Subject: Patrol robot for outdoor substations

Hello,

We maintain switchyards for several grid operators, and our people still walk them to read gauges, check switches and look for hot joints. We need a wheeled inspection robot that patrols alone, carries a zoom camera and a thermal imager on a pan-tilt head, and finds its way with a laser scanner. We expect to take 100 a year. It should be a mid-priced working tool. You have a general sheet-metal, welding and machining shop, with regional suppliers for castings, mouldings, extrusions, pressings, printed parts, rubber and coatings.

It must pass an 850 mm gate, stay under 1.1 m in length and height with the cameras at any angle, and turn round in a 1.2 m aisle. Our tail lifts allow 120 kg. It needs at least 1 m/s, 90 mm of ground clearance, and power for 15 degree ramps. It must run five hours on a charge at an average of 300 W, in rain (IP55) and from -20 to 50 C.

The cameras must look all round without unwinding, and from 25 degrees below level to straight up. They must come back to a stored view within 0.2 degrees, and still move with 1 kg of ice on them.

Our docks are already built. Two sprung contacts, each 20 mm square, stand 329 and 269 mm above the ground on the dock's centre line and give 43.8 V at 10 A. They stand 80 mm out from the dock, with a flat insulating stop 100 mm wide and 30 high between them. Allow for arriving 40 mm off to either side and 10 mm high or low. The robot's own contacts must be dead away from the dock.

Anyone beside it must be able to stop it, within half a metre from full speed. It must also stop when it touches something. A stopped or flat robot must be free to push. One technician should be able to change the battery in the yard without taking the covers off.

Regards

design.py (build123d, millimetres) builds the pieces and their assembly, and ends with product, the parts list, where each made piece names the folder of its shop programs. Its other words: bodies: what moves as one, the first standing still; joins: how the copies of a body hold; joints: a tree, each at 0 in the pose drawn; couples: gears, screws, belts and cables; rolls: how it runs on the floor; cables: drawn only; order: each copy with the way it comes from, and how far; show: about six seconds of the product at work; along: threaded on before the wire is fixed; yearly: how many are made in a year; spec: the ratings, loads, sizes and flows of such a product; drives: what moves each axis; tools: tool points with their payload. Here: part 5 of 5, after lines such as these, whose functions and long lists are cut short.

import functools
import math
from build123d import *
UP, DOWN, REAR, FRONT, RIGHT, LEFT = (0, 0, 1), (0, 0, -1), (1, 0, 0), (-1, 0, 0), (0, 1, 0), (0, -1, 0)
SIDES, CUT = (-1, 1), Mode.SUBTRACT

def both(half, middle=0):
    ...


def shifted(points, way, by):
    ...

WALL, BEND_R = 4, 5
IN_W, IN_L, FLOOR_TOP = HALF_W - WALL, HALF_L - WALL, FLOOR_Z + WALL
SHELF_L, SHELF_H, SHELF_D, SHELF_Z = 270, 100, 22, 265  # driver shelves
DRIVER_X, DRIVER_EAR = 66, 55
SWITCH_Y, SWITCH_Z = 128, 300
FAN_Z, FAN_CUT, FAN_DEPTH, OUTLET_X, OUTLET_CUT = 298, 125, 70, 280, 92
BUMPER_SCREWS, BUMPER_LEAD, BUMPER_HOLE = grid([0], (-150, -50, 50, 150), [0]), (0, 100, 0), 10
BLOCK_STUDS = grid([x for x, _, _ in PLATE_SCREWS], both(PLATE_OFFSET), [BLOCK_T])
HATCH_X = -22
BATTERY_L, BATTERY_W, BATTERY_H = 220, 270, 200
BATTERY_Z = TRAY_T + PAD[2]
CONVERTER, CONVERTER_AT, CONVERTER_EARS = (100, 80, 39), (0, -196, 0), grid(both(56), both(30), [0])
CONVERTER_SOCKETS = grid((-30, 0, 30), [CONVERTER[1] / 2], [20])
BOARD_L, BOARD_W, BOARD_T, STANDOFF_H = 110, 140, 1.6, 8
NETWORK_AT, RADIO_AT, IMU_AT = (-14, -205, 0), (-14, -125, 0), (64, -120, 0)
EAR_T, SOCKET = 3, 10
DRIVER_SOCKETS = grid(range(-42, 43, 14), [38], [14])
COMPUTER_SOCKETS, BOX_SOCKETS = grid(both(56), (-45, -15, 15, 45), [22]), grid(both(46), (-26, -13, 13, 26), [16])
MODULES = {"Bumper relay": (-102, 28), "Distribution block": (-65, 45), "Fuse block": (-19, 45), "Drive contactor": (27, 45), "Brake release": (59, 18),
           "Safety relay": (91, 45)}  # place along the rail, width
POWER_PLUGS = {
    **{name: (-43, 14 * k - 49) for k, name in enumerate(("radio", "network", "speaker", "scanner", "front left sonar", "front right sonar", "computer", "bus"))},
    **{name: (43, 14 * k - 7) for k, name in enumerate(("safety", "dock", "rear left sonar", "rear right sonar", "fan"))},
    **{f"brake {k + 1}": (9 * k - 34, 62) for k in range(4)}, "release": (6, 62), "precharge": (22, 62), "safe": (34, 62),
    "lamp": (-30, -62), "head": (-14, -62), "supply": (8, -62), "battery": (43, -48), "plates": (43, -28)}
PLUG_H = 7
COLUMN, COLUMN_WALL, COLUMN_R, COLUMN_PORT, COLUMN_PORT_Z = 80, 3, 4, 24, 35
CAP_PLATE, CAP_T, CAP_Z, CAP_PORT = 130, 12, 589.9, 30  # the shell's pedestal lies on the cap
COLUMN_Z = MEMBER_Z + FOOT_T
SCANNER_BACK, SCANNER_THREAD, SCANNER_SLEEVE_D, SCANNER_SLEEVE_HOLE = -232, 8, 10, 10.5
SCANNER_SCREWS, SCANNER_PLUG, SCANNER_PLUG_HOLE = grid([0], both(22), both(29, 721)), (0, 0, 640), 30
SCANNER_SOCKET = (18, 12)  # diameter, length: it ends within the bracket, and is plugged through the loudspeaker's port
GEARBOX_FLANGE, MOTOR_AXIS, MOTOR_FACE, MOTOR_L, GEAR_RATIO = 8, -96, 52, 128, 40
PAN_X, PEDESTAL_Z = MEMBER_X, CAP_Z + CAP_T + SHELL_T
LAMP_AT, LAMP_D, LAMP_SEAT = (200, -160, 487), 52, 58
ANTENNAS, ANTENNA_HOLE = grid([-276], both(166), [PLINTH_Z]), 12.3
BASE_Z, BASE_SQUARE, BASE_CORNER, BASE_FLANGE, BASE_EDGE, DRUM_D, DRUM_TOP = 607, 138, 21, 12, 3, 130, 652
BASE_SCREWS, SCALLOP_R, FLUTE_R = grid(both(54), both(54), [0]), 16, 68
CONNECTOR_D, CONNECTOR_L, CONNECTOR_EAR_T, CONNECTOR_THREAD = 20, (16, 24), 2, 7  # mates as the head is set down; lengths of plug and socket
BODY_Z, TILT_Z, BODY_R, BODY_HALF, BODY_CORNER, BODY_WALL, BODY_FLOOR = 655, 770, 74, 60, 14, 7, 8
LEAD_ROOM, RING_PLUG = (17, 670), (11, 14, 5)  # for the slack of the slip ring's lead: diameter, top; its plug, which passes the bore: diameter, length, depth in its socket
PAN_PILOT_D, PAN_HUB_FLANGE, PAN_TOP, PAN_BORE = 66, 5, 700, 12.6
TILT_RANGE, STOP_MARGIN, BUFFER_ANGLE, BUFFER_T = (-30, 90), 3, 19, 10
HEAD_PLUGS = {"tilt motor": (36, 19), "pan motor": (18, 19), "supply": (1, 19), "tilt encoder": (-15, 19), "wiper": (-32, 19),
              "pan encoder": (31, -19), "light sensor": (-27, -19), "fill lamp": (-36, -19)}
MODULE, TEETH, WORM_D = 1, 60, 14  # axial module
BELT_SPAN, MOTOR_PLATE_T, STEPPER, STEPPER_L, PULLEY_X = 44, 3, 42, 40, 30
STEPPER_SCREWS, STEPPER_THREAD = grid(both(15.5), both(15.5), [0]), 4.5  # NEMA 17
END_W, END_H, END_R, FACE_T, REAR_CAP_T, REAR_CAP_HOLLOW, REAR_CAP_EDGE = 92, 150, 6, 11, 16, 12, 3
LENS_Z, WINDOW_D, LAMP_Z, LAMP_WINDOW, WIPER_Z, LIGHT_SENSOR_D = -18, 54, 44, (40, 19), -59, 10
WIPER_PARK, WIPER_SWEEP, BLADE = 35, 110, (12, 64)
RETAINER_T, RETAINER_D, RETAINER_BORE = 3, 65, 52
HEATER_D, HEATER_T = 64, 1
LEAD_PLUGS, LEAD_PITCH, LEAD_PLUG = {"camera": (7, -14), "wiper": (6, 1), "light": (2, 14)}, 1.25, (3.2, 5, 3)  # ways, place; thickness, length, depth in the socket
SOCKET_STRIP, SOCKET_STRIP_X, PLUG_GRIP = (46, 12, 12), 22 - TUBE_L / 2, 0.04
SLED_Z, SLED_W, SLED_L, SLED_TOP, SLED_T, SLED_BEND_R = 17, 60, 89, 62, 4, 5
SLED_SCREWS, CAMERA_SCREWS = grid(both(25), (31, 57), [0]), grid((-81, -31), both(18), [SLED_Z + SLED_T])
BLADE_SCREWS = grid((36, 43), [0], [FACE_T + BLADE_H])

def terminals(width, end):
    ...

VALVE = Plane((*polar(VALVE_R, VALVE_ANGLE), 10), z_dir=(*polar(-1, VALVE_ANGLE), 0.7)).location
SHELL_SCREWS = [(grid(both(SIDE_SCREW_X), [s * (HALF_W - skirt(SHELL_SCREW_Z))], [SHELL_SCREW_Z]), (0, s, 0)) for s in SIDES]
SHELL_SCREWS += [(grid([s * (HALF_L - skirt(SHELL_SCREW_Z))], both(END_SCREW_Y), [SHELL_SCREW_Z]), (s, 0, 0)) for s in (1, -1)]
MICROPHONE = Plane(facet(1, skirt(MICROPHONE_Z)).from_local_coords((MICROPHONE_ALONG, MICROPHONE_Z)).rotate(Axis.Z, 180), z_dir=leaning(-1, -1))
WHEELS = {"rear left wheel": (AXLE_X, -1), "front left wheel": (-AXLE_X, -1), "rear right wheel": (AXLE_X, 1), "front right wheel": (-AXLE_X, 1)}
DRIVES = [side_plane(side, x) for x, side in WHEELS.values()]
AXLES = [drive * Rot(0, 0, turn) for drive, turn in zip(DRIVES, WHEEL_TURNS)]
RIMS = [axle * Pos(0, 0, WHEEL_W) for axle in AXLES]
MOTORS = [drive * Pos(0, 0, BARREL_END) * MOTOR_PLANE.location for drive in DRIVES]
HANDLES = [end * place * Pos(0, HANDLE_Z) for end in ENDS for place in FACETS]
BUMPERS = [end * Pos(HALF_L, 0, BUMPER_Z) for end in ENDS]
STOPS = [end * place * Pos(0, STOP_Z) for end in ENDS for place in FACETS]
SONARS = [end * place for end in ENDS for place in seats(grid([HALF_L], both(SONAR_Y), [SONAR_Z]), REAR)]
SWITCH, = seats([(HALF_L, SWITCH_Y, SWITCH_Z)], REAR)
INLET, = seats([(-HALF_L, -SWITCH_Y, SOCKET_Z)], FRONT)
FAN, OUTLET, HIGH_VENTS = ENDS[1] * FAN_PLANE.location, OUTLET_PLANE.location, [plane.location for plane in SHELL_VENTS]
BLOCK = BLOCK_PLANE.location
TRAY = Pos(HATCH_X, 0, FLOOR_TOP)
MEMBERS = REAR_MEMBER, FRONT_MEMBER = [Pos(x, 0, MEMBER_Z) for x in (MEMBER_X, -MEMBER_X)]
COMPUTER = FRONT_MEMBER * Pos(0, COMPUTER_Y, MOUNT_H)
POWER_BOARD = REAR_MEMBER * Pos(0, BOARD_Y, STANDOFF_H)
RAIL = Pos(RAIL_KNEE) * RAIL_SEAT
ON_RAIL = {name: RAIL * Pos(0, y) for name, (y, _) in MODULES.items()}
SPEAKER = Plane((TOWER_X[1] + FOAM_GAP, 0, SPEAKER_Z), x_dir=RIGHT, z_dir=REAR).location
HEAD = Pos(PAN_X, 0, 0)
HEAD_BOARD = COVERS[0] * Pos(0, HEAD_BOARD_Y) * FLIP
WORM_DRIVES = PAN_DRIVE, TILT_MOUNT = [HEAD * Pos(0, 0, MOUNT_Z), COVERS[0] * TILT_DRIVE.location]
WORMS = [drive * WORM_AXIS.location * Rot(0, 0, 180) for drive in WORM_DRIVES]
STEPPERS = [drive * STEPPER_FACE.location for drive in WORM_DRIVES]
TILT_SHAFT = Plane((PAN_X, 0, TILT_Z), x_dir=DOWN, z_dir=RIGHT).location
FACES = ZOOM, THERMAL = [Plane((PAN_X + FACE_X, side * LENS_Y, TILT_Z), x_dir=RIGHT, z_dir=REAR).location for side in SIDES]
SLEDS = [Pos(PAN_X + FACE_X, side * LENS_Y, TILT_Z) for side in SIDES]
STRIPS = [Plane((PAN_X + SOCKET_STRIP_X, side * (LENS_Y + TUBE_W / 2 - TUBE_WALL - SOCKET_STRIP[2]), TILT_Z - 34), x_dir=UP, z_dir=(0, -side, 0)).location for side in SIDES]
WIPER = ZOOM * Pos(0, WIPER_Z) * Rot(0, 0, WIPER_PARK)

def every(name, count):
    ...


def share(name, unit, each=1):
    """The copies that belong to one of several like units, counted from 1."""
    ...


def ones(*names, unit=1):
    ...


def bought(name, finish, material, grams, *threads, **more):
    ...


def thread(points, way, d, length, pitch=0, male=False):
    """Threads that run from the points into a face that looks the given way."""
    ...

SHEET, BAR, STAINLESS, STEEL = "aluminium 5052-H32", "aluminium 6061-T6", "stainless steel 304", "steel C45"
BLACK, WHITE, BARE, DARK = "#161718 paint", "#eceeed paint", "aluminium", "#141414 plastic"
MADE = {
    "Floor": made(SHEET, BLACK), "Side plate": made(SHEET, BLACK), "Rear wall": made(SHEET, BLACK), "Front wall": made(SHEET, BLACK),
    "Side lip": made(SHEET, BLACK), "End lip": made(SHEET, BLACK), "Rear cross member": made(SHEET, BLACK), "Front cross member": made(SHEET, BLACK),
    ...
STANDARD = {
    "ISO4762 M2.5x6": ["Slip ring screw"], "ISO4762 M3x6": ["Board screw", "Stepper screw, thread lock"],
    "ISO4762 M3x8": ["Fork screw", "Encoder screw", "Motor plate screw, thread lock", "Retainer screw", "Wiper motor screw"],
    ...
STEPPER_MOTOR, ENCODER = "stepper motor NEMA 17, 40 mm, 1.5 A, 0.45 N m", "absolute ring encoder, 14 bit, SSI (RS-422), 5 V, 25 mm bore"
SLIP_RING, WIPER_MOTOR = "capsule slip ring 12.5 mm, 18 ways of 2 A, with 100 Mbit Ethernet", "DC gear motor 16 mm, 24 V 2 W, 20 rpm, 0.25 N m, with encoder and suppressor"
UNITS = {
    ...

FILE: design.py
    **{name: bought(f"keyed crimp plug, 1.25 mm pitch, {LEAD_PLUGS[use][0]} ways of 1 A", "white plastic", "PA6", 0.15)
       for name, use in (("Camera plug", "camera"), ("Wiper plug", "wiper"), ("Two-way plug", "light"))},
    "Window heater": bought("self-adhesive foil ring heater 52 x 64, 24 V 15 W, with 15 C thermostat and thermal fuse", "#b5651d plastic", "silicone", 3),
    "Desiccant": bought("self-adhesive silica gel pouch, 15 g", "white plastic", "fabric", 16),
    "Head plug": bought("blind-mate panel plug with a socket in its back, 18 ways of 3 A, screened", DARK, "PA6-GF30", 10),
    "Head socket": bought("blind-mate panel socket with floating insert, 18 ways of 3 A, screened", DARK, "PA6-GF30", 18),
    "Stepper motor": bought(STEPPER_MOTOR, "#303134 paint", "electrical steel M400-50A", 220, thread(STEPPER_SCREWS, UP, 3, STEPPER_THREAD)),
    "Stepper motor rotor": bought(STEPPER_MOTOR, "steel", STEEL, 65),
    "Worm pulley": bought("GT2 pulley, 20 teeth, 6 mm bore", BARE, BAR, 4, thread([(7.5, 0, 3)], REAR, 3, 4.5)),
    "Motor pulley": bought("GT2 pulley, 16 teeth, 5 mm bore", BARE, BAR, 4, thread([(7.5, 0, 3)], REAR, 3, 5)),
    "Belt": bought("toothed belt GT2, 2 mm pitch, 124 x 6", "black rubber", "rubber CR", 1),
    "Zoom window": bought("stepped window 61.5 x 5.5, coated glass", "#0c0e10 glass", "glass", 34),
    "Thermal window": bought("stepped window 61.5 x 5.5, germanium, carbon coated", "#0c0e10 glass", "glass", 73),
    "Lamp glass": bought("toughened glass 44 x 23 x 3", "clear", "glass", 7),
    "Fill lamp": bought("LED lamp module 24 V 5 W on a heat sink", "#3c3e42 paint", BAR, 45),
    "Light sensor": bought("daylight sensor 10 mm, sealed", "#8b8f94 plastic", "PC", 2),
    "Zoom camera": bought("network zoom camera block, 1080p, 30x, PoE 6 W", BLACK, BAR, 380, thread(shifted(CAMERA_SCREWS, DOWN, SLED_T), UP, 3, 8)),
    "Thermal imager": bought("network thermal imager, 640 x 480, autofocus, PoE 5 W", BLACK, BAR, 450, thread(shifted(CAMERA_SCREWS, DOWN, SLED_T), UP, 3, 8)),
    "Wiper motor": bought(WIPER_MOTOR, "steel", STEEL, 38), "Wiper motor shaft": bought(WIPER_MOTOR, "steel", STEEL, 1.2),
    "Wiper blade": bought("wiper blade 52 mm on a tapped rail", "black rubber", "rubber EPDM", 3, thread(BLADE_SCREWS, UP, 3, 5.5))}


def put(names, way, travel, **more):
    return {"put": [names] if isinstance(names, str) else names, "from": list(way), "travel": travel, **more}


def group(name, first, *steps):
    return {"group": name, "steps": [{"put": [first] if isinstance(first, str) else first}, *steps]}


def back(way):
    return tuple(-v for v in way)


def bearing(use, n):
    return ones(f"{use} bearing outer ring", f"{use} bearing inner ring", unit=n)


def spot(place, point=(0, 0, 0)):
    return [round(v, 3) for v in (place * Pos(point)).position]


def facing(place, way=UP):
    return [round(b - a, 3) for a, b in zip(spot(place), spot(place, way))]

def drive_steps(n, x, side):
    """A drive module is built on the bench, lowered into the middle bay and slid out through its side plate."""
    out, inward, key = (0, side, 0), (0, -side, 0), facing(AXLES[n - 1], REAR)
    return [
        group(f"axle {n}", f"Axle-{n}", put(bearing("Axle", 2 * n - 1), inward, 45), put(bearing("Axle", 2 * n), out, 65),
              put(f"Coupling key-{n}", key, 10), put(f"Coupling-{n}", inward, 35), put(f"Coupling set screw, thread lock-{n}", facing(AXLES[n - 1], RIGHT), 12)),
        group(f"drive {n}", f"Bearing housing-{n}", put(f"@axle {n}", out, 125), put(f"Axle retaining ring-{n}", out, 50), put(f"Axle seal-{n}", out, 45),
              put(f"Housing O-ring-{n}", out, 75), put(ones("Gearbox", "Gearbox output", "Gearbox input", unit=n), inward, 40),
              put(share("Gearbox screw, thread lock", n, 4), inward, 20), put(ones("Wheel motor", "Wheel motor rotor", unit=n), UP, 35), put(share("Motor screw, thread lock", n, 4), UP, 20),
              put(f"Input set screw, thread lock-{n}", facing(MOTORS[n - 1], FRONT), 26)),
        {"put": [f"@drive {n}"], "path": [[0, -side * 78, 0], [-x / 1.6, 0, 0], [0, -side * 22, 0], [0, 0, 300]]},
        put(share("Housing screw seal", n, 6), out, 10), put(share("Housing screw, thread lock", n, 6), out, 20)]


def wheel_steps(n, side):
    out, inward = (0, side, 0), (0, -side, 0)
    return [
        put(f"Hub key-{n}", facing(AXLES[n - 1], REAR), 8), put(f"Wheel hub-{n}", out, 35),
        group(f"wheel {n}", f"Outer rim-{n}", put(f"Tyre valve-{n}", facing(RIMS[n - 1] * VALVE), 8), put(f"Tyre-{n}", inward, 110), put(f"Inner rim-{n}", inward, 70),
              put(share("Rim bolt, thread lock", n, 3), inward, 20), put(share("Rim nut", n, 3), out, 16)),
        put(f"@wheel {n}", out, 80), put(f"Hub cap-{n}", out, 60), put(share("Wheel screw, thread lock", n, 4) + [f"Axle screw, thread lock-{n}"], out, 25)]


def worm_steps(n):
    end = facing(WORM_DRIVES[n - 1], REAR)
    return [
        group(f"worm {n}", f"Worm-{n}", put(bearing("Worm", 2 * n - 1), back(end), 10), put(bearing("Worm", 2 * n), end, 28)),
        group(f"stepper {n}", f"Motor plate-{n}", put(ones("Stepper motor", "Stepper motor rotor", unit=n), back(end), 22), put(share("Stepper screw, thread lock", n, 4), end, 20)),
        group(f"worm drive {n}", f"Worm bracket-{n}", put(f"Worm shim-{n}", end, 60), put(f"@worm {n}", end, 60), put(f"@stepper {n}", end, 60), put(share("Motor plate screw, thread lock", n, 4), end, 20),
              put(ones("Worm pulley", "Motor pulley", unit=n), end, 18), put(f"Worm pulley set screw, thread lock-{n}", facing(WORMS[n - 1], REAR), 8),
              put(f"Motor pulley set screw, thread lock-{n}", facing(STEPPERS[n - 1], REAR), 8), {"put": [f"Belt-{n}"], "in_place": "wound"},
              *([put("Mesh screw, thread lock-1", RIGHT, 10), put("Slip ring fork-1", UP, 10), put(every("Fork screw", 2), UP, 12)] if n == 1 else []))]


def camera_steps(n, kind, camera, *own):
    out = (0, SIDES[n - 1], 0)
    return [
        group(f"sled {n}", f"Camera sled-{n}", put(f"{camera}-1", DOWN, 20), put(share("Camera screw", n, 4), UP, 12)),
        group(f"front {n}", f"{kind} front plate-1", put(f"Window O-ring-{n}", FRONT, 14), put(f"{kind} window-1", FRONT, 14), put(f"Window retainer-{n}", FRONT, 12),
              put(share("Retainer screw", n, 4), FRONT, 12), put(f"Window heater-{n}", FRONT, 12), *own[:-1], put(f"@sled {n}", FRONT, 20), *own[-1], put(every(f"{kind} sled screw", 4), FRONT, 14)),
        group(f"hub {n}", f"Tilt hub-{n}", put(f"Tube dowel-{n}", out, 14), *([put("Tilt stop pin-1", back(out), 16)] if n == 2 else [])),
        group(f"camera {n}", f"Camera tube-{n}", put(f"Tube O-ring-{n}", back(out), 10), put(f"@hub {n}", back(out), 10), put(share("Tilt hub screw, thread lock", n, 4), back(out), 16),
              put(f"Camera gasket-{n}", REAR, 10), put(share("Gasket spacer", n, 7), REAR, 10), put(f"@front {n}", REAR, 115), put(share("Front plate screw", n, 7), REAR, 25)),
        put(f"Tilt hub key-{n}", DOWN, 8), put(f"@camera {n}", out, 25), put(f"Tilt hub set screw, thread lock-{n}", UP, 30),
        # The front went in with its pigtails trailing; their sockets are stuck to the wall at the open back, and take the plugs of the leads from the shaft
        {"put": [f"Socket strip-{n}"], "path": [[0, -8 * out[1], 0], [-40, 0, 0]]},
        put(ones("Camera plug", "Two-way plug", unit=n) + ["Wiper plug-1"] * (n == 1), back(out), 10),
        group(f"rear cap {n}", f"Rear cap-{n}", put(f"Desiccant-{n}", REAR, 14)), put(f"Camera gasket-{n + 2}", FRONT, 10), put(share("Gasket spacer", n + 2, 7), FRONT, 10),
        put(f"@rear cap {n}", FRONT, 10), put(share("Rear cap screw", n, 7), FRONT, 30)]


def panel_steps(place, fitting, seal, nut):
    return [put(seal, facing(place), 10), put(fitting, facing(place), 50), put(nut, back(facing(place)), 42)]


LIPS = every("Side lip", 2) + every("End lip", 2)
ORDER = [
    group("floor", "Floor-1", put(every("Floor nut", 8), DOWN, 8)),
    group("rear member", "Rear cross member-1", put(share("Foot nut", 1, 4), DOWN, 8), put(every("Box rib", 2), DOWN, 25), put("Box plate-1", DOWN, 10),
          put(every("Rail bracket", 2), FRONT, 40)),
    group("front member", "Front cross member-1", put(share("Foot nut", 2, 4), DOWN, 8)),
    *[group(f"lip {n}", lip, put(share("Lip nut", n, 2), back(way), 8)) for n, (lip, (_, way)) in enumerate(zip(LIPS, SHELL_SCREWS), 1)],
    group("ledge", "Ledge-1", *[put(f"@lip {n}", UP, 40) for n in range(1, 5)]),
    group("left side", "Side plate-1", put("Driver shelf-1", RIGHT, 30)), group("right side", "Side plate-2", put("Driver shelf-2", LEFT, 30)),
    {"put": ["@floor"]}, put("@left side", LEFT, 40), put("@rear member", RIGHT, 30), put("@front member", RIGHT, 30), put("@right side", RIGHT, 40),
    put("Rear wall-1", REAR, 90), put("Front wall-1", FRONT, 90), put("@ledge", UP, 20),
    *[step for n, way in enumerate((REAR, FRONT), 1) for step in (
        put(f"Bumper-{n}", way, 20), put(share("Bumper screw seal", n, 4), back(way), 10), put(share("Bumper screw, thread lock", n, 4), back(way), 40))],
    group("charging block", "Charging block-1", put(every("Contact sleeve", 4), REAR, 20), put(every("Contact O-ring", 4), REAR, 8),
          put(every("Charging plate", 2), REAR, 10), put(every("Plate screw, thread lock", 4), REAR, 35), put(every("Ring lug", 4), FRONT, 14),
          put(every("Plate nut", 4), FRONT, 14), put("Dock sensor-1", REAR, 35)),
    put("Block gasket-1", REAR, 10), put("@charging block", REAR, 20), put(every("Block sleeve", 4), REAR, 20), put(every("Block screw, thread lock", 4), REAR, 25),
    *[step for n, place in enumerate(HANDLES, 1) for step in (
        put(f"Handle-{n}", facing(place), 10), put(share("Handle screw", n, 2), facing(place), 30),
        put(share("Handle screw seal", n, 2), back(facing(place)), 14), put(share("Handle nut", n, 2), back(facing(place)), 14))],
    *[step for n, place in enumerate(STOPS, 1) for step in panel_steps(place, ones("Emergency stop", "Emergency stop button", unit=n), f"Panel seal-{n}", f"Panel nut-{n}")],
    *[step for n, place in enumerate(SONARS, 1) for step in panel_steps(place, f"Ultrasonic sensor-{n}", f"Sensor seal-{n}", f"Sensor nut-{n}")],
    *panel_steps(SWITCH, "Main switch-1", "Panel seal-5", "Panel nut-5"), *panel_steps(INLET, "Charging socket-1", "Panel seal-6", "Panel nut-6"),
    *[step for n, (name, gasket, way) in enumerate((("Filter fan-1", "Fan gasket-1", FRONT), ("Outlet filter-1", "Vent gasket-1", DOWN)), 1) for step in (
        put(gasket, way, 10), put(name, way, 75), put(share("Vent screw, locking patch", n, 4), way, 14))],
    put(every("Floor drain", 2), UP, 20),
    *[step for n, (x, side) in enumerate(WHEELS.values(), 1) for step in drive_steps(n, x, side)],
    *[step for n, side in enumerate(SIDES, 1) for step in (put(share("Servo driver", n, 2), (0, -side, 0), 20), put(share("Driver screw, thread lock", n, 4), (0, -side, 0), 12))],
    *[step for n, (_, side) in enumerate(WHEELS.values(), 1) for step in wheel_steps(n, side)],
    put("Battery tray-1", UP, 290), put(every("Battery tray screw, thread lock", 4), UP, 20), put(every("Battery pad", 2), UP, 290), put("Battery-1", UP, 290),
    *[step for n in (1, 2) for step in (group(f"strap {n}", f"Battery strap-{n}", put(share("Strap pad", n, 2), DOWN, 220)), put(f"@strap {n}", UP, 290))],
    put(every("Strap screw, thread lock", 4), UP, 20),
    group("column", "Foot plate-1", put("Column tube-1", UP, 20), put("Column cap-1", UP, 20), put("Column grommet-1", LEFT, 10), put("Column grommet-2", RIGHT, 10),
          put(every("Head spacer", 4), UP, 10), put("Head socket-1", UP, 30), put(every("Socket screw", 2), UP, 12)),
    group("mast", "Foot plate-2", put("Scanner mast-1", UP, 20)),
    put("@column", UP, 40), put("@mast", UP, 40), put(every("Foot screw, thread lock", 8), UP, 20),
    put("DIN rail-1", facing(RAIL), 40), put(every("Rail screw, thread lock", 2), facing(RAIL), 12), *[put(f"{name}-1", facing(RAIL), 40) for name in MODULES],
    put("DC converter-1", UP, 40), put(every("Converter screw, thread lock", 4), UP, 12),
    put(every("Board standoff", 4), UP, 12), put("Power board-1", UP, 30), put(every("Board screw", 4), UP, 10),
    put(every("Rubber mount", 4), UP, 12), put("Computer tray-1", UP, 30), put(every("Tray screw", 4), UP, 12), put("Computer-1", UP, 30), put(every("Computer screw, thread lock", 4), UP, 12),
    put(ones("Ethernet switch", "Radio", "Inertial unit"), UP, 40), put(every("Case screw, thread lock", 6), UP, 12),
    {"put": ["Shell seal-1"], "in_place": "wound"},
    group("scanner", ones("Laser scanner", "Laser scanner window"), put("Scanner gasket-1", REAR, 25),
          *[step for n, side in enumerate(SIDES, 1) for step in (put(f"Scanner side cover-{n}", (0, side, 0), 10), put(share("Side cover screw", n, 2), (0, side, 0), 14))]),
    group("turret", "Turret-1", put(every("Turret insert", 8), DOWN, 16), put(share("Turret insert", 3, 4), REAR, 16),
          put(every("Small panel seal", 2), UP, 10), put(every("Antenna base", 2) + every("Antenna", 2), UP, 20), put(every("Small panel nut", 2), DOWN, 40),
          put("Scanner bracket-1", DOWN, 300), put(every("Scanner sleeve", 4), FRONT, 10), put("@scanner", FRONT, 190), put(every("Scanner screw, thread lock", 4), REAR, 70)),
    group("hatch frame", "Hatch frame-1", put(every("Frame nut", 4), DOWN, 8)),
    group("shell", "Shell-1", put("Frame tape-1", DOWN, 110), put("@hatch frame", DOWN, 110), put("Hatch gasket-1", UP, 10),
          put("Turret gasket-1", UP, 10), put("@turret", UP, 20), put(every("Turret screw", 8), DOWN, 20),
          *panel_steps(Pos(LAMP_AT), ones("Status lamp", "Status lamp dome"), "Panel seal-7", "Panel nut-7"),
          *panel_steps(MICROPHONE.location, "Microphone-1", "Microphone seal-1", "Microphone nut-1"),
          put(every("Shell vent gasket", 6), facing(HIGH_VENTS[0]), 10), put(every("Shell vent", 6), facing(HIGH_VENTS[0]), 20),
          *[put(share("Shell grommet", n, 2), way, 8) for n, (_, way) in enumerate(SHELL_SCREWS, 1)]),
    put("@shell", UP, 400), *[put(share(name, n, 2), way, 24) for name in ("Shell spacer", "Shell screw, locking patch") for n, (_, way) in enumerate(SHELL_SCREWS, 1)],
    put(every("Jack screw, thread lock", 3), REAR, 50), put(every("Mast washer", 3), REAR, 40), put(every("Mast screw, thread lock", 3), REAR, 55),
    put("Speaker gasket-1", REAR, 10), put("Loudspeaker-1", REAR, 35), put(every("Speaker screw", 4), REAR, 20),
    *worm_steps(1), *worm_steps(2),
    group("pan spindle", "Pan hub-1", put(bearing("Pan", 2), DOWN, 40), put("Bearing spacer-1", DOWN, 28), put("Pan shim-1", DOWN, 28), put("Inner spacer-1", DOWN, 28),
          put(bearing("Pan", 1), DOWN, 20), put("Pan retaining ring-1", DOWN, 8),
          put("Pan shaft-1", DOWN, 80), put(ones("Encoder", "Encoder ring"), UP, 45), put(share("Encoder screw", 1, 2), UP, 12), put("Worm wheel key-1", REAR, 8),
          put("Worm wheel-1", UP, 30), put("Locknut-1", UP, 12), put("Worm wheel set screw, thread lock-1", REAR, 20),
          put(ones("Slip ring", "Slip ring rotor"), UP, 22), put(every("Slip ring screw", 3), UP, 10)),
    group("pan base", "Pan base-1", put("Pan seal-1", UP, 20)),
    group("head plug", "Head plug-1", put("Slip ring plug-1", UP, 10)),  # mated under the base, on the slack of the slip ring's lead
    group("tilt shaft", "Tilt shaft-1", put("Worm wheel key-2", DOWN, 8), put("Worm wheel-2", LEFT, 70), put("Worm wheel set screw, thread lock-2", DOWN, 20),
          put("Cable bush-1", DOWN, 10)),
    group("tilt drive", "Drive cover-1", put("Type plate-1", LEFT, 10), put(share("Bracket dowel", 2, 2), RIGHT, 12),
          put(bearing("Tilt", 1), RIGHT, 12), put("Tilt seal-1", LEFT, 10), put(ones("Encoder", "Encoder ring", unit=2), RIGHT, 10),
          put(share("Encoder screw", 2, 2), RIGHT, 12), put("Head board-1", RIGHT, 10), put(every("Head board screw seal", 2), LEFT, 10),
          put(every("Head board screw, thread lock", 2), LEFT, 28), put(every("Head board nut", 2), RIGHT, 10), put("@tilt shaft", RIGHT, 55), put("@worm drive 2", FRONT, 60),
          put("Tilt bracket screw seal-1", LEFT, 12), put("Tilt bracket screw, thread lock-1", LEFT, 26), put("Cover O-ring-1", RIGHT, 160)),
    group("stop cover", "Stop cover-1", put(bearing("Tilt", 2), LEFT, 12), put("Tilt seal-2", RIGHT, 10), put(every("Tilt buffer", 2), RIGHT, 8), put("Cover O-ring-2", LEFT, 8)),
    group("head", "Head body-1", put("Cable clip-1", FRONT, 10), put(share("Cover dowel", 1, 2), LEFT, 12), put(share("Cover dowel", 2, 2), RIGHT, 12),
          put(share("Bracket dowel", 1, 2), DOWN, 16), put("@pan spindle", DOWN, 60),
          put(every("Pan hub screw, thread lock", 4), DOWN, 16), put("@worm drive 1", RIGHT, 70), put(every("Pan bracket screw, thread lock", 2), DOWN, 24),
          put("@pan base", DOWN, 45), put(every("Pan shaft screw, thread lock", 4), DOWN, 20), put("@head plug", DOWN, 20), put(every("Plug screw", 2), DOWN, 12),
          put("@tilt drive", LEFT, 160), put(share("Cover screw seal", 1, 4), LEFT, 10), put(share("Cover screw", 1, 4), LEFT, 28),
          put("Tilt shim-1", RIGHT, 40), put("@stop cover", RIGHT, 40), put(share("Cover screw seal", 2, 4), RIGHT, 10), put(share("Cover screw", 2, 4), RIGHT, 28),
          put("Tilt mesh screw, thread lock-1", FRONT, 30), put("Tilt bracket screw seal-2", LEFT, 12), put("Tilt bracket screw, thread lock-2", LEFT, 26)),
    put("Base gasket-1", UP, 10), put("@head", UP, 30),
    *[step for n, (x, y, _) in enumerate(BASE_SCREWS, 1) for step in (
        group(f"base bolt {n}", f"Base bolt, locking patch-{n}", put(f"Base bolt seal-{n}", DOWN, 32)), {"put": [f"@base bolt {n}"], "path": [[0, 0, 29], [x, y, 0]]})],
    group("wiper spindle", "Wiper spindle-1", put("Spindle O-ring-1", REAR, 30), put("Wiper stop pin-1", facing(WIPER, FRONT), 8)),
    *camera_steps(1, "Zoom", "Zoom camera", put("Lamp glass-1", FRONT, 14), put("Wiper bush-1", FRONT, 34), put("@wiper spindle", FRONT, 40),
                  put(ones("Wiper motor", "Wiper motor shaft"), FRONT, 10), put(every("Wiper motor screw", 2), FRONT, 12), [put("Fill lamp-1", FRONT, 12)]),
    *camera_steps(2, "Thermal", "Thermal imager", put("Light sensor-1", REAR, 14), []),
    group("wiper", "Wiper arm-1", put("Wiper blade-1", FRONT, 8), put(every("Blade screw, thread lock", 2), REAR, 10)), put("@wiper", REAR, 10), put("Wiper washer-1", REAR, 8), put("Wiper screw, thread lock-1", REAR, 10),
    group("hatch", "Hatch-1", put("Hatch knob-1", UP, 10), put("Knob screw seal-1", DOWN, 16), put("Knob screw-1", DOWN, 22)),
    put("@hatch", UP, 30), put(every("Thumb screw seal", 4), UP, 10), put(every("Thumb screw", 4), UP, 24)]


def joined(how, host, *guests):
    return [[guest, host, how] for names in guests for guest in ([names] if isinstance(names, str) else names)]


JOINS = [  # welds are TIG, with 5356 wire
    *joined("weld", "Floor-1", every("Side plate", 2), ones("Rear wall", "Front wall")),
    *[join for n in (1, 2) for join in joined("weld", f"Side plate-{n}", ones("Rear wall", "Front wall", "Rear cross member", "Box plate", "Front cross member"), f"Driver shelf-{n}")],
    *joined("weld", "Rear cross member-1", "Box plate-1", every("Box rib", 2), every("Rail bracket", 2)), *joined("weld", "Box plate-1", every("Box rib", 2)),
    *joined("weld", "Ledge-1", LIPS, every("Side plate", 2), ones("Rear wall", "Front wall")),
    *joined("weld", "Column tube-1", "Foot plate-1", "Column cap-1"), *joined("weld", "Scanner mast-1", "Foot plate-2"),
    *joined("press", "Hatch frame-1", every("Frame nut", 4)), *joined("snap", "Floor-1", every("Floor drain", 2)),
    *joined("press", "Floor-1", every("Floor nut", 8)), *joined("press", "Rear cross member-1", share("Foot nut", 1, 4)), *joined("press", "Front cross member-1", share("Foot nut", 2, 4)),
    *joined("snap", "DIN rail-1", ones(*MODULES)), *joined("glue", "Shell seal-1", LIPS), *joined("glue", "Frame tape-1", "Shell-1", "Hatch frame-1"),
    *[join for n, lip in enumerate(LIPS, 1) for join in joined("press", lip, share("Lip nut", n, 2))], *joined("snap", "Shell-1", every("Shell vent", 6)),
    *joined("stake", "Turret-1", every("Turret insert", 12)), *joined("glue", "Status lamp-1", "Status lamp dome-1"), *joined("glue", "Laser scanner-1", "Scanner gasket-1"),
    *[join for n in range(1, 5) for join in (
        *joined("press", f"Axle-{n}", share("Axle bearing inner ring", n, 2)), *joined("press", f"Bearing housing-{n}", f"Axle seal-{n}"),
        *joined("press", f"Outer rim-{n}", f"Tyre-{n}", f"Tyre valve-{n}"))],  # it is the tube's air that presses tyre and valve onto the rim
    *joined("glue", "Battery tray-1", every("Battery pad", 2)), *joined("glue", "Battery strap-1", share("Strap pad", 1, 2)), *joined("glue", "Battery strap-2", share("Strap pad", 2, 2)),
    *joined("press", "Pan hub-1", every("Pan bearing outer ring", 2)), *joined("press", "Head plug-1", "Slip ring plug-1"), *joined("glue", "Head body-1", "Cable clip-1"),
    *joined("press", "Pan base-1", "Pan seal-1"), *joined("press", "Head body-1", every("Cover dowel", 4)),
    *joined("press", "Drive cover-1", "Tilt seal-1", "Tilt bearing outer ring-1"), *joined("press", "Stop cover-1", "Tilt seal-2", "Tilt bearing outer ring-2"),
    *joined("glue", "Stop cover-1", every("Tilt buffer", 2)), *joined("glue", "Tilt shaft-1", "Encoder ring-2"), *joined("press", "Tilt hub-2", "Tilt stop pin-1"),
    *joined("press", "Head body-1", share("Bracket dowel", 1, 2)), *joined("press", "Drive cover-1", share("Bracket dowel", 2, 2)), *joined("glue", "Drive cover-1", "Type plate-1"),
    *joined("press", "Column cap-1", every("Head spacer", 4)), *joined("press", "Wiper spindle-1", "Wiper stop pin-1"),
    *[join for n in (1, 2) for join in (
        *joined("press", f"Worm-{n}", share("Worm bearing inner ring", n, 2)), *joined("glue", f"Worm bracket-{n}", share("Worm bearing outer ring", n, 2)),
        *joined("press", f"Tilt hub-{n}", f"Tube dowel-{n}"), *joined("glue", f"Rear cap-{n}", f"Desiccant-{n}"), *joined("glue", f"Window retainer-{n}", f"Window heater-{n}"),
        *joined("glue", f"Camera tube-{n}", f"Socket strip-{n}"), *joined("press", f"Socket strip-{n}", ones("Camera plug", "Two-way plug", unit=n), ["Wiper plug-1"] * (n == 1)))],
    *joined("glue", "Tilt shaft-1", "Cable bush-1"), *joined("press", "Zoom front plate-1", "Wiper bush-1"),
    *joined("glue", "Zoom front plate-1", "Lamp glass-1"), *joined("glue", "Thermal front plate-1", "Light sensor-1")]

BODIES = {"chassis": []}
JOINTS, COUPLES, DRIVEN = [], [], []
for n, (name, (x, side)) in enumerate(WHEELS.items(), 1):
    BODIES[name] = [*ones("Axle", "Coupling key", "Hub key", "Coupling", "Coupling set screw, thread lock", "Gearbox output", "Wheel hub", "Outer rim", "Inner rim", "Tyre valve", "Tyre",
                          "Hub cap", "Axle screw, thread lock", unit=n), *share("Axle bearing inner ring", n, 2), *share("Rim bolt, thread lock", n, 3),
                    *share("Rim nut", n, 3), *share("Wheel screw, thread lock", n, 4)]
    BODIES[f"{name} rotor"] = ones("Wheel motor rotor", "Gearbox input", "Input set screw, thread lock", unit=n)
    JOINTS += [{"name": name, "type": "hinge", "on": "chassis", "moves": name, "at": spot(DRIVES[n - 1]), "axis": RIGHT},
               {"name": f"{name} rotor", "type": "hinge", "on": "chassis", "moves": f"{name} rotor", "at": spot(MOTORS[n - 1]), "axis": UP}]
    COUPLES += [{"follows": f"{name} rotor", "drive": name, "ratio": side * GEAR_RATIO, "between": ones("Gearbox input", "Gearbox output", unit=n), "unit": True}]
    DRIVEN += [{"joint": name, "by": ones("Wheel motor", "Wheel motor rotor", unit=n), "rated": 40, "peak": 80, "speed": 450, "brake": True}]

BODIES["head"] = [
    *ones("Pan hub", "Bearing spacer", "Pan retaining ring", "Slip ring rotor", "Slip ring fork", "Head body", "Drive cover", "Stop cover", "Head board", "Cable clip", "Type plate",
          "Mesh screw, thread lock", "Tilt mesh screw, thread lock"),
    *[copy for name, count in (
        ("Pan bearing outer ring", 2), ("Pan hub screw, thread lock", 4), ("Fork screw", 2), ("Cover O-ring", 2), ("Cover screw", 8), ("Cover dowel", 4), ("Tilt bearing outer ring", 2),
        ("Tilt seal", 2), ("Tilt buffer", 2), ("Head board screw, thread lock", 2), ("Head board nut", 2), ("Encoder", 2), ("Encoder screw", 4), ("Worm bracket", 2),
        ("Pan bracket screw, thread lock", 2), ("Tilt bracket screw, thread lock", 2), ("Worm bearing outer ring", 4), ("Worm shim", 2), ("Motor plate", 2),
        ("Motor plate screw, thread lock", 8), ("Stepper motor", 2), ("Stepper screw, thread lock", 8), ("Belt", 2),
        ("Cover screw seal", 8), ("Head board screw seal", 2), ("Tilt bracket screw seal", 2), ("Bracket dowel", 4))
      for copy in every(name, count)]]
BODIES["cameras"] = [
    *ones("Tilt shaft", "Cable bush", "Tilt stop pin", "Zoom front plate", "Thermal front plate", "Zoom window", "Thermal window", "Lamp glass", "Fill lamp", "Light sensor", "Zoom camera",
          "Thermal imager", "Wiper motor", "Wiper bush", "Wiper plug", "Tilt shim"), *ones("Encoder ring", "Worm wheel", "Worm wheel key", "Worm wheel set screw, thread lock", unit=2),
    *[copy for name, count in (
        ("Tilt bearing inner ring", 2), ("Tilt hub key", 2), ("Tilt hub", 2), ("Tilt hub set screw, thread lock", 2), ("Tilt hub screw, thread lock", 8), ("Camera tube", 2), ("Camera gasket", 4),
        ("Front plate screw", 14), ("Rear cap", 2), ("Rear cap screw", 14), ("Window O-ring", 2), ("Window retainer", 2), ("Retainer screw", 8), ("Camera sled", 2),
        ("Zoom sled screw", 4), ("Thermal sled screw", 4), ("Camera screw", 8), ("Wiper motor screw", 2), ("Tube O-ring", 2), ("Gasket spacer", 28),
        ("Tube dowel", 2), ("Desiccant", 2), ("Window heater", 2), ("Socket strip", 2), ("Camera plug", 2), ("Two-way plug", 2))
      for copy in every(name, count)]]
BODIES["wiper"] = [*ones("Wiper motor shaft", "Wiper spindle", "Wiper stop pin", "Spindle O-ring", "Wiper arm", "Wiper blade", "Wiper washer", "Wiper screw, thread lock"), *every("Blade screw, thread lock", 2)]
JOINTS += [{"name": "pan", "type": "hinge", "on": "chassis", "moves": "head", "at": spot(PAN_DRIVE), "axis": UP},
           {"name": "tilt", "type": "hinge", "on": "head", "moves": "cameras", "at": spot(TILT_SHAFT), "axis": LEFT, "range": TILT_RANGE},
           {"name": "wiper", "type": "hinge", "on": "cameras", "moves": "wiper", "at": spot(WIPER), "axis": REAR, "range": [0, WIPER_SWEEP]}]
DRIVEN += [{"joint": "wiper", "by": ones("Wiper motor", "Wiper motor shaft"), "rated": 0.25, "peak": 0.5, "speed": 120}]
for n, (name, speed) in enumerate((("pan", 60), ("tilt", 30)), 1):
    BODIES[f"{name} worm"] = [*ones("Worm", "Worm pulley", "Worm pulley set screw, thread lock", unit=n), *share("Worm bearing inner ring", n, 2)]
    BODIES[f"{name} rotor"] = ones("Stepper motor rotor", "Motor pulley", "Motor pulley set screw, thread lock", unit=n)
    JOINTS += [{"name": f"{name} {part}", "type": "hinge", "on": "head", "moves": f"{name} {part}", "at": spot(place), "axis": facing(place)}
               for part, place in (("worm", WORMS[n - 1]), ("rotor", STEPPERS[n - 1]))]
    COUPLES += [{"follows": f"{name} worm", "drive": name, "ratio": -TEETH, "between": ones("Worm", "Worm wheel", unit=n)},
                {"follows": f"{name} rotor", "drive": f"{name} worm", "between": ones("Motor pulley", "Worm pulley", unit=n), "belt": f"Belt-{n}"}]
    DRIVEN += [{"joint": name, "by": ones("Stepper motor", "Stepper motor rotor", unit=n), "rated": 6, "peak": 10, "speed": speed}]


# ================================================================ cables
def leg(d, body, points):
    """Stations along straight runs whose corners are rounded to four diameters."""
    points = [Vector(p) for p in points]
    ways = [(b - a).normalized() for a, b in zip(points, points[1:])]
    stations = [(points[0], ways[0])]
    for corner, a, b in zip(points[1:], ways, ways[1:]):
        reach = 4 * d * math.tan(math.radians(a.get_angle(b) / 2))
        stations += [(corner - a * reach, a), (corner + b * reach, b)]
    return [[body, [round(v, 2) for v in p], [round(v, 3) for v in way]] for p, way in [*stations, (points[-1], ways[-1])]]


def cable(d, start, *way, body="chassis", finish="black rubber"):
    """From one lead over any points to another lead."""
    return {"d": d, "finish": finish, "through": leg(d, body, [*start, *way[:-1], *reversed(way[-1])])}


def lead(place, point, way, length):
    """The straight end of a cable at its socket."""
    return [spot(place, p) for p in (point, *shifted([point], way, length))]


def socket(place, point, way, length):
    return lead(place, shifted([point], way, SOCKET / 2)[0], way, length)


def upper(name, k, length):
    return lead(ON_RAIL[name], terminals(MODULES[name][1], 1)[k], REAR, length)


def lower(name, k, length):
    return lead(ON_RAIL[name], terminals(MODULES[name][1], -1)[k], FRONT, length)


def converter(k, length):
    return socket(REAR_MEMBER * Pos(CONVERTER_AT), CONVERTER_SOCKETS[k], RIGHT, length)


def power(name, rise, along=0):
    x, y = POWER_PLUGS[name]
    return lead(POWER_BOARD, (x, y + along, BOARD_T + PLUG_H), UP, rise)


def head_plug(name):
    return lead(HEAD_BOARD, (*HEAD_PLUGS[name], BOARD_T + PLUG_H), UP, 13)


def case_socket(place, sockets, k, length):
    return socket(place, sockets[k], (math.copysign(1, sockets[k][0]), 0, 0), length)


def computer(k, length=22):
    return case_socket(COMPUTER * Pos(0, 0, WALL), COMPUTER_SOCKETS, k, length)


def network(k, length=24):
    return case_socket(FRONT_MEMBER * Pos(NETWORK_AT), BOX_SOCKETS, k, length)


def radio(k, length=24):
    return case_socket(FRONT_MEMBER * Pos(RADIO_AT), BOX_SOCKETS, k, length)


def driver(end, side, k, rise):
    """Sockets from the robot's middle outward: bus, bus, forward and reverse enable, safe torque off, supply, motor, encoder."""
    x, z, y = DRIVER_SOCKETS[k]
    return socket(Pos(end * DRIVER_X, side * (IN_W - SHELF_D), SHELF_Z), (end * x, -side * y, z), UP, rise)


def rear_of(place, depth, length):
    return lead(place, (0, 0, -depth), DOWN, length)


def above(end, z):
    return (*end[-1][:2], z)


def beside(end, y):
    return end[-1][0], y, end[-1][2]


def in_head(*points):
    return shifted(points, REAR, PAN_X)


def tilting(d, start, use, port):
    """From the head through a hanging loop into the tilt shaft, and along it to its plug at the back of a camera housing."""
    x, y = port
    plug = lead(STRIPS[y > 0], (LEAD_PLUGS[use][1], 0, LEAD_PLUG[1] - LEAD_PLUG[2]), UP, 28)
    fixed = [*start, *in_head((42 + x, y - 12, 716), (50 + x, y, 748), (50 + x, y, 776), (28 + x, y, 776), (28 + x, y, 754))]
    moving = [*in_head((x, y, TILT_Z - 16), (x, y, TILT_Z), (x, plug[1][1], TILT_Z)), *reversed(plug)]
    return {"d": d, "finish": "black rubber", "through": leg(d, "head", fixed) + leg(d, "cameras", moving)}


def pigtail(d, n, use, *way, along=0, run=40):
    """From a socket of the strip forward along the housing's outer wall."""
    start = spot(STRIPS[n], (LEAD_PLUGS[use][1] + along, 0, -SOCKET_STRIP[2] / 2))
    return cable(d, [shifted([start], REAR, length)[0] for length in (SOCKET_STRIP[1] / 2, run)], *way, body="cameras")


def slack(d, start, turns=2, steps=16):
    """A strand of the slip ring's lead, wound loosely down the pan shaft: it pulls out 25 mm, so that its plug can be held under the base."""
    top, bottom = PAN_TOP - 18, BASE_Z + RING_PLUG[1] - RING_PLUG[2]

    def at(t):
        r, angle = 3 + 3.7 * math.sin(math.pi * t) ** 2, math.radians(start + 360 * turns * t)
        return Vector(PAN_X + r * math.cos(angle), r * math.sin(angle), top + t * (bottom - top))
    stations = [(at(k / steps), (at(k / steps + 0.01) - at(k / steps - 0.01)).normalized()) for k in range(steps + 1)]
    return {"d": d, "finish": "black rubber", "through": [["chassis", [round(v, 2) for v in p], [round(v, 3) for v in way]] for p, way in stations]}


ORIGIN, RED = Location(), "red rubber"
BATTERY = TRAY * Pos(0, 0, BATTERY_Z + BATTERY_H)
LUGS = [lead(BLOCK, (x - math.copysign(20, x), y, -3), (-math.copysign(1, x), 0, 0), 20) for x, y, _ in BLOCK_STUDS]
SPEAKER_LEADS = [lead(SPEAKER, (y, -27.5, -21), LEFT, 240) for y in both(20)]
SCANNER_LEADS = [lead(Pos(SCANNER_BACK + SCANNER_SOCKET[1], y, 0), SCANNER_PLUG, REAR, 30) for y in both(4)]
HEAD_WAYS = ((4.5, 0, 3), (3.8, 2.2, -2.5), (3.8, -2.2, -2.5))  # diameter, x, y: supply and bus, and two Ethernet links
SOCKET_END = CAP_Z + CAP_T - CONNECTOR_L[1]
SOCKET_LEADS = [lead(HEAD, (x, y, SOCKET_END), DOWN, SOCKET_END - COLUMN_Z - COLUMN_PORT_Z) for _, x, y in HEAD_WAYS]
BRAKE_LEADS = [lead(motor, (0, -42, 46), LEFT, 60) for motor in MOTORS]
ROTOR_LEADS = [lead(HEAD, (0, y, PAN_TOP + 9), UP, rise) for y, rise in ((-3, 26), (0, 14), (3, 14))]

# Rails
#   38.4 V, 60 A: battery -> fuse block, on 10 mm2 cores.
#   38.4 V, 50 A: fuse block -> first pole of the drive contactor -> link -> second pole -> plus bar of the distribution block. Its minus bar hangs on the fuse block
#     and is never switched. The bars feed four servo drivers (15 A, 30 A peak), on a flat twin of 2 x 6 mm2 each.
#   38.4 V, 1.5 A falling to nothing in a second: 2 A fuse, relay and 25 ohm PTC limiter on the power board -> 2 A way of the fuse block -> plus bar.
#     It charges the drivers' capacitors; on a shorted bus the limiter shuts itself. The board measures the bus: it gives no reset
#     below 90 % of the battery, nor if the bus stays up with the relay off.
#   38.4 V, 10 A: fuse block -> main switch -> DC converter.
#   24 V, 12 A: DC converter -> power board -> a fused plug each for computer, Ethernet switch, radio, scanner and its heater, loudspeaker,
#     window heaters, fan and sensors.
#   Control 24 V: a 1.5 A fuse on the power board -> safety relay, bumper relay, contactor coil, and the logic of the four servo drivers (0.8 A in all).
#     It reaches each driver in two cores of its safe torque off lead and stays on through a stop, so that the drivers draw nothing from the bus while it is precharged.
#   Safe 24 V: two 2 A fuses on the power board -> a contact of the safety relay each -> the head, and through the brake release the four brakes (1.2 A).
#   43.8 V, 10 A: charging plates -> relay on the power board -> fuse block; the charging socket goes to the fuse block too.
#     Below 5 C the battery's protection board sends the charger's current to its heating foil first.
#   5 V and 3.3 V: made on each board, for its controller and the encoders.
# Drivers and inputs
#   Wheel motors: own servo driver, 6 mm cable; their encoders: the same driver, 4.5 mm cable. Both CAN buses start at the computer.
#   Stop buttons, all four in series: safety relay. It drops the drivers' safe torque off, the contactor and the safe 24 V at once:
#     the brakes close by their springs, and pan, tilt and wiper stand, held by their gears.
#   All stays off until the buttons are pulled, the contactor's mirror contact shows it open, and the operator's command has the power board close the reset contact.
#   Bumpers: bumper relay. The front strip takes the forward enable from all four drivers, the rear strip the reverse enable. They brake under power,
#     keep the other direction, and back the robot off until the strip is free. Scanner and ultrasonic sensors slow it to 0.3 m/s near anything: it then runs on 22 mm.
#   Brake release: its key feeds the brakes directly and holds the safety relay open, so that the robot can be pushed; a flat one takes a lead in its charging socket.
#   Ultrasonic sensors, dock switch, status lamp, fan: power board. Microphone, loudspeaker, inertial unit, battery monitor: computer.
#   Scanner, radio and both cameras (PoE): Ethernet switch. Head plug and slip ring carry 24 V, CAN and two Ethernet links,
#     and on ways of their own the window heaters' 1.25 A, which go on in a pair of each camera's lead.
#   Pan and tilt steppers (1.2 A), their encoders, wiper motor with its encoder, fill lamp, light sensor: head board.
#     It compares each encoder with the steps given; an axis that lags has met something, and is driven back.
# Cables run singly here; they are tied into looms along the cross members, with plugs in those to the shell
CABLES = [
    *[cable(6.2, lead(BATTERY, (0, y, 20), UP, 44), lower("Fuse block", k, 26), finish=finish) for k, (y, finish) in enumerate(((-97, RED), (-75, "black rubber")))],
    cable(4.3, upper("Fuse block", 1, 20), upper("Drive contactor", 0, 20), finish=RED),
    cable(4.3, lower("Drive contactor", 0, 20), lower("Drive contactor", 5, 20), finish=RED),
    cable(4.3, upper("Drive contactor", 5, 26), upper("Distribution block", 5, 26), finish=RED),
    cable(4.3, upper("Fuse block", 2, 20), upper("Distribution block", 1, 20)),
    cable(3, upper("Fuse block", 0, 14), (340, -69, 428), (340, SWITCH_Y - 4, 428), lead(SWITCH, (0, 4, -36), DOWN, 34), finish=RED),
    cable(3, converter(1, 36), (346, -100, 420), (346, SWITCH_Y + 4, 420), lead(SWITCH, (0, -4, -36), DOWN, 28), finish=RED),
    cable(3, upper("Fuse block", 3, 30), converter(0, 30)),
    cable(5.5, converter(2, 30), (300, -60, 444), (300, 50, 444), power("supply", 50)),
    cable(6, rear_of(INLET, 26, 34), (-350, -SWITCH_Y, 448), (-290, -186, 448), (30, -186, 448), beside(lower("Fuse block", 3, 26), -186), lower("Fuse block", 3, 26)),
    cable(6, upper("Fuse block", 4, 25), (195, 70, 458), power("battery", 60)),
    *[cable(3.5, end, (352 + 6 * k, 20, end[0][2]), (352 + 6 * k, 20, 412), power("plates", 24, 5 * k - 2.5), finish=finish)
      for k, (end, finish) in enumerate(zip(LUGS[2:], ("black rubber", RED)))],
    *[cable(3.5, end, (364 + 6 * k, -20, end[0][2]), (364 + 6 * k, -20, 418), power("plates", 30, 5 * k - 2.5), finish=finish)
      for k, (end, finish) in enumerate(zip(LUGS[:2], ("black rubber", RED)))],

    *[cable(6.5, end, beside(end, side * 172), driver(1, side, 4, 52)) for side in SIDES for end in [lower("Distribution block", 3 + (side > 0), 27)]],
    *[cable(6.5, end, beside(end, side * 180), (-40, side * 180, 368), driver(-1, side, 4, 60)) for side in SIDES for end in [lower("Distribution block", 1 + (side > 0), 27)]],
    cable(3, upper("Fuse block", 5, 13), (186, 150, 450), power("precharge", 52), finish=RED),
    cable(4.3, lower("Fuse block", 5, 20), lower("Distribution block", 5, 20), finish=RED),
    *[cable(6, lead(motor, (0, -42, 78), LEFT, 98), (math.copysign(146, x), side * 217, 338), driver(math.copysign(1, x), side, 5, 30), finish="orange rubber")
      for motor, (x, side) in zip(MOTORS, WHEELS.values())],
    *[cable(4.5, lead(motor, (0, -42, 112), LEFT, 76), driver(math.copysign(1, x), side, 6, 21), finish="green rubber") for motor, (x, side) in zip(MOTORS, WHEELS.values())],
    *[cable(4, driver(-1, side, 0, 24), driver(1, side, 0, 24), finish="purple rubber") for side in SIDES],
    cable(4, computer(7, 50), driver(-1, 1, 1, 100), finish="purple rubber"), cable(4, driver(1, 1, 1, 104), power("bus", 24), finish="purple rubber"),
    cable(4, computer(4, 34), (-146, -190, 408), driver(-1, -1, 1, 100), finish="purple rubber"),
    cable(3, lead(BATTERY, (0, 80, 14), UP, 40), (HATCH_X, 145, 408), computer(5, 22)),

    *[cable(3.5, rear_of(place, 42, 15), above(rear_of(place, 42, 15), 408), (324, 54 + 7 * k, 436), upper("Safety relay", 3 + k, 15), finish="yellow rubber")
      for k, place in enumerate(STOPS[:2])],
    *[cable(3.5, a, above(a, 430), above(b, 430), b, finish="yellow rubber") for a, b in [[lead(place, (x, 0, -42), DOWN, 15) for place, x in zip(STOPS[2:], (4, -4))]]],
    cable(3.5, lead(STOPS[2], (-4, 0, -42), DOWN, 15), (-338, 191, 440), (-140, 188, 440), beside(lower("Safety relay", 4, 20), 188), lower("Safety relay", 4, 20),
          finish="yellow rubber"),
    cable(3.5, lead(BUMPERS[0] * Pos(-8, 0), BUMPER_LEAD, FRONT, 66), (336, BUMPER_LEAD[1], 432), (336, -90, 432), upper("Bumper relay", 1, 15), finish="yellow rubber"),
    cable(3.5, lead(BUMPERS[1] * Pos(-8, 0), BUMPER_LEAD, FRONT, 66), (-336, -BUMPER_LEAD[1], 424), (-300, -182, 424), (-140, -182, 424),
          beside(lower("Bumper relay", 0, 15), -182), lower("Bumper relay", 0, 15), finish="yellow rubber"),
    cable(3, upper("Safety relay", 5, 13), upper("Bumper relay", 3, 13)),
    *[cable(3.5, end, beside(end, side * (186 + 4 * k)), driver(math.copysign(1, x), side, port, 64), finish="yellow rubber")
      for port, relay in ((2, "Bumper relay"), (3, "Safety relay")) for k, (x, side) in enumerate(WHEELS.values()) for end in [lower(relay, k, 20)]],
    cable(4, upper("Safety relay", 0, 17), upper("Drive contactor", 3, 17)),
    cable(4, upper("Safety relay", 1, 18), (190, 130, 452), power("safety", 44)),
    cable(4.5, upper("Safety relay", 2, 21), (192, 170, 454), power("safe", 58)),
    cable(4, upper("Brake release", 1, 17), (189, 190, 450), power("release", 48)),
    cable(2.5, lower("Brake release", 0, 12), lower("Safety relay", 5, 12), finish="yellow rubber"),
    cable(3.5, BRAKE_LEADS[0], (334, -179, 263), (334, -179, 414), (334, 210, 414), power("brake 1", 26)),
    cable(3.5, BRAKE_LEADS[1], (-146, -179, 263), (-146, -179, 420), (-146, 208, 420), (150, 208, 420), power("brake 2", 32)),
    cable(3.5, BRAKE_LEADS[2], (334, 179, 263), (334, 179, 408), power("brake 3", 20)),
    cable(3.5, BRAKE_LEADS[3], (-146, 179, 263), (-146, 179, 426), (150, 202, 426), power("brake 4", 38)),

    cable(3, lead(FAN, (-30, FAN_CUT / 2 - 1, -50), RIGHT, 88), (-330, 226, 448), (150, 226, 448), power("fan", 56)),
    cable(3, rear_of(BLOCK, 12, 24), (375, 0, 408), (330, 150, 408), power("dock", 20)),
    *[cable(4, rear_of(place, 36, 20), above(rear_of(place, 36, 20), 414), (354, 120 + 100 * k, 414), power(name, 26))
      for k, (place, name) in enumerate(zip(SONARS, ("rear left sonar", "rear right sonar")))],
    *[cable(4, rear_of(place, 36, 18), above(rear_of(place, 36, 18), 444), (-330, 200 - 20 * k, 444), (150, 200 - 20 * k, 444), power(name, 55))
      for k, (place, name) in enumerate(zip(SONARS[2:], ("front right sonar", "front left sonar")))],
    cable(3, rear_of(Pos(LAMP_AT), 22, 13), (292, -100, 436), (292, 64, 436), power("lamp", 40)),

    cable(4, power("computer", 34), (-110, 175, 422), computer(6, 36)),
    cable(3.5, power("network", 28), (150, 170, 416), (-150, 170, 416), (-150, -190, 416), network(4, 40)),
    cable(3.5, power("radio", 20), (140, 166, 408), (-154, 166, 412), (-154, -160, 412), (-330, -160, 412), radio(1)),
    cable(5, computer(0, 40), (-342, -130, 408), network(0, 36), finish="blue rubber"),
    cable(5, radio(0), network(2), finish="blue rubber"),
    cable(3, socket(FRONT_MEMBER * Pos(IMU_AT), (15, 0, 12), REAR, 18), (-139, -120, 440), (-150, 80, 440), (-322, 90, 440), computer(1, 20)),
    cable(3, rear_of(MICROPHONE.location, 20, 20), (-338, -150, 436), (-338, 175, 436), computer(2, 36)),
    *[cable(2.8, lead(ORIGIN, (x, y, z - 16), DOWN, 11.5), (x, y / 2, z - 27.5), (x, y / 2, 462), (-330, -110 + y / 16, 462), radio(2 + k)) for k, (x, y, z) in enumerate(ANTENNAS)],
    cable(5, SCANNER_LEADS[0], (-196, -4, 560), (-196, -4, 430), (-150, -60, 430), (-150, -160, 430), network(7, 50), finish="blue rubber"),
    cable(5, SCANNER_LEADS[1], (-196, 4, 560), (-196, 4, 456), (-152, 70, 456), (-152, 172, 456), (130, 172, 456), power("scanner", 67)),
    cable(3.5, SPEAKER_LEADS[0], (-168, -20, 453), (-158, 180, 453), (150, 180, 436), power("speaker", 46)),
    cable(3, SPEAKER_LEADS[1], (-176, 40, 453), (-176, 110, 453), (-322, 205, 453), computer(3, 20)),

    *[slack(d, 120 * k) for k, d in enumerate((3, 2.5, 2.5))],
    cable(4.5, SOCKET_LEADS[0], (PAN_X, 60, COLUMN_Z + COLUMN_PORT_Z), power("head", 24)),
    *[cable(3.8, end, (end[0][0], y, COLUMN_Z + COLUMN_PORT_Z), (128, y, 424), network(5 + k, 90), finish="blue rubber")
      for k, (end, y) in enumerate(zip(SOCKET_LEADS[1:], (-218, -192)))],
    cable(3, ROTOR_LEADS[0], above(head_plug("supply"), 735), head_plug("supply"), body="head"),
    cable(3, lead(STEPPERS[0], (-STEPPER / 2, 2, 6 - STEPPER_L), FRONT, 16), head_plug("pan motor"), body="head"),
    cable(3, lead(STEPPERS[1], (3, STEPPER / 2, 6 - STEPPER_L), RIGHT, 14), above(lead(STEPPERS[1], (3, STEPPER / 2, 0), RIGHT, 14), 709), head_plug("tilt motor"), body="head"),
    cable(2, lead(PAN_DRIVE, (-17, -17, 4), (-1, -1, 0), 10), head_plug("pan encoder"), body="head"),
    cable(2, lead(TILT_MOUNT, (0, -24, 4), LEFT, 16), *in_head((40, -42, 730), (14, -38, 726)), head_plug("tilt encoder"), body="head"),
    tilting(2.5, ROTOR_LEADS[1], "camera", (-2.8, -2)), tilting(2.5, ROTOR_LEADS[2], "camera", (-1.5, 2.5)), tilting(2.5, head_plug("wiper"), "wiper", (2.8, -2)),
    tilting(2, head_plug("fill lamp"), "light", (0, -2.4)), tilting(2, head_plug("light sensor"), "light", (1.5, 2.5)),
    *[pigtail(2.5, n, "camera", lead(sled, (-106, 0, 0), FRONT, 8), along=2, run=20) for n, sled in enumerate(SLEDS)],
    *[pigtail(2, n, "camera", lead(face, (side * (HEATER_D / 2 - 2), LENS_Z, -RETAINER_T - HEATER_T), DOWN, 120), along=-3) for n, (face, side) in enumerate(zip(FACES, SIDES))],
    pigtail(2.5, 0, "wiper", lead(WIPER, (0, 0, -52), DOWN, 80)), pigtail(2, 0, "light", lead(ZOOM, (0, LAMP_Z, -22 - SLED_T), DOWN, 98)),
    pigtail(2, 1, "light", lead(THERMAL, (0, LAMP_Z, 1), DOWN, 125))]

product = {
    "name": "Wheeled substation inspection robot",
    "yearly": 100,
    "pieces": {**{name: {"folder": name.lower().replace(" ", "_"), **piece} for name, piece in MADE.items()},
               **{name: {"bought": size, **({"finish": "stainless steel"} if size.startswith("ISO") else {})} for size, names in STANDARD.items() for name in names}, **UNITS},
    "bodies": BODIES,
    "joins": JOINS,
    "joints": JOINTS,
    "couples": COUPLES,
    "drives": DRIVEN,
    "rolls": {"along": FRONT, "wheels": [[name, f"Tyre-{n}"] for n, name in enumerate(WHEELS, 1)]},
    "tools": [{"on": "Zoom window-1", "at": spot(ZOOM, (0, LENS_Z, FACE_T)), "payload_kg": 1}],
    "cables": CABLES,
    "order": ORDER,
    "show": [{"move": {"roll": 600}, "seconds": 1.5}, {"move": {"pan": -100, "tilt": 35}, "seconds": 1.5}, {"move": {"wiper": WIPER_SWEEP}, "seconds": 0.6},
             {"move": {"wiper": 0}, "seconds": 0.6}, {"light": True, "seconds": 0.4}, {"move": {"pan": 80, "tilt": 70}, "seconds": 2},
             {"move": {"pan": 0, "tilt": 0, "roll": 0}, "seconds": 1.5}],
    "spec": {"size": [944, 758, 845], "grams": 104000, "volts": 38.4, "watts": 300, "run_hours": 5, "ip": 55, "use": "vehicle, outdoor", "celsius": [-20, 50],
             "hot": {name: 40 for name in ones("Battery", "Laser scanner") + every("Window heater", 2)}},  # the heaters only keep off frost, under their units' own thermostats
}
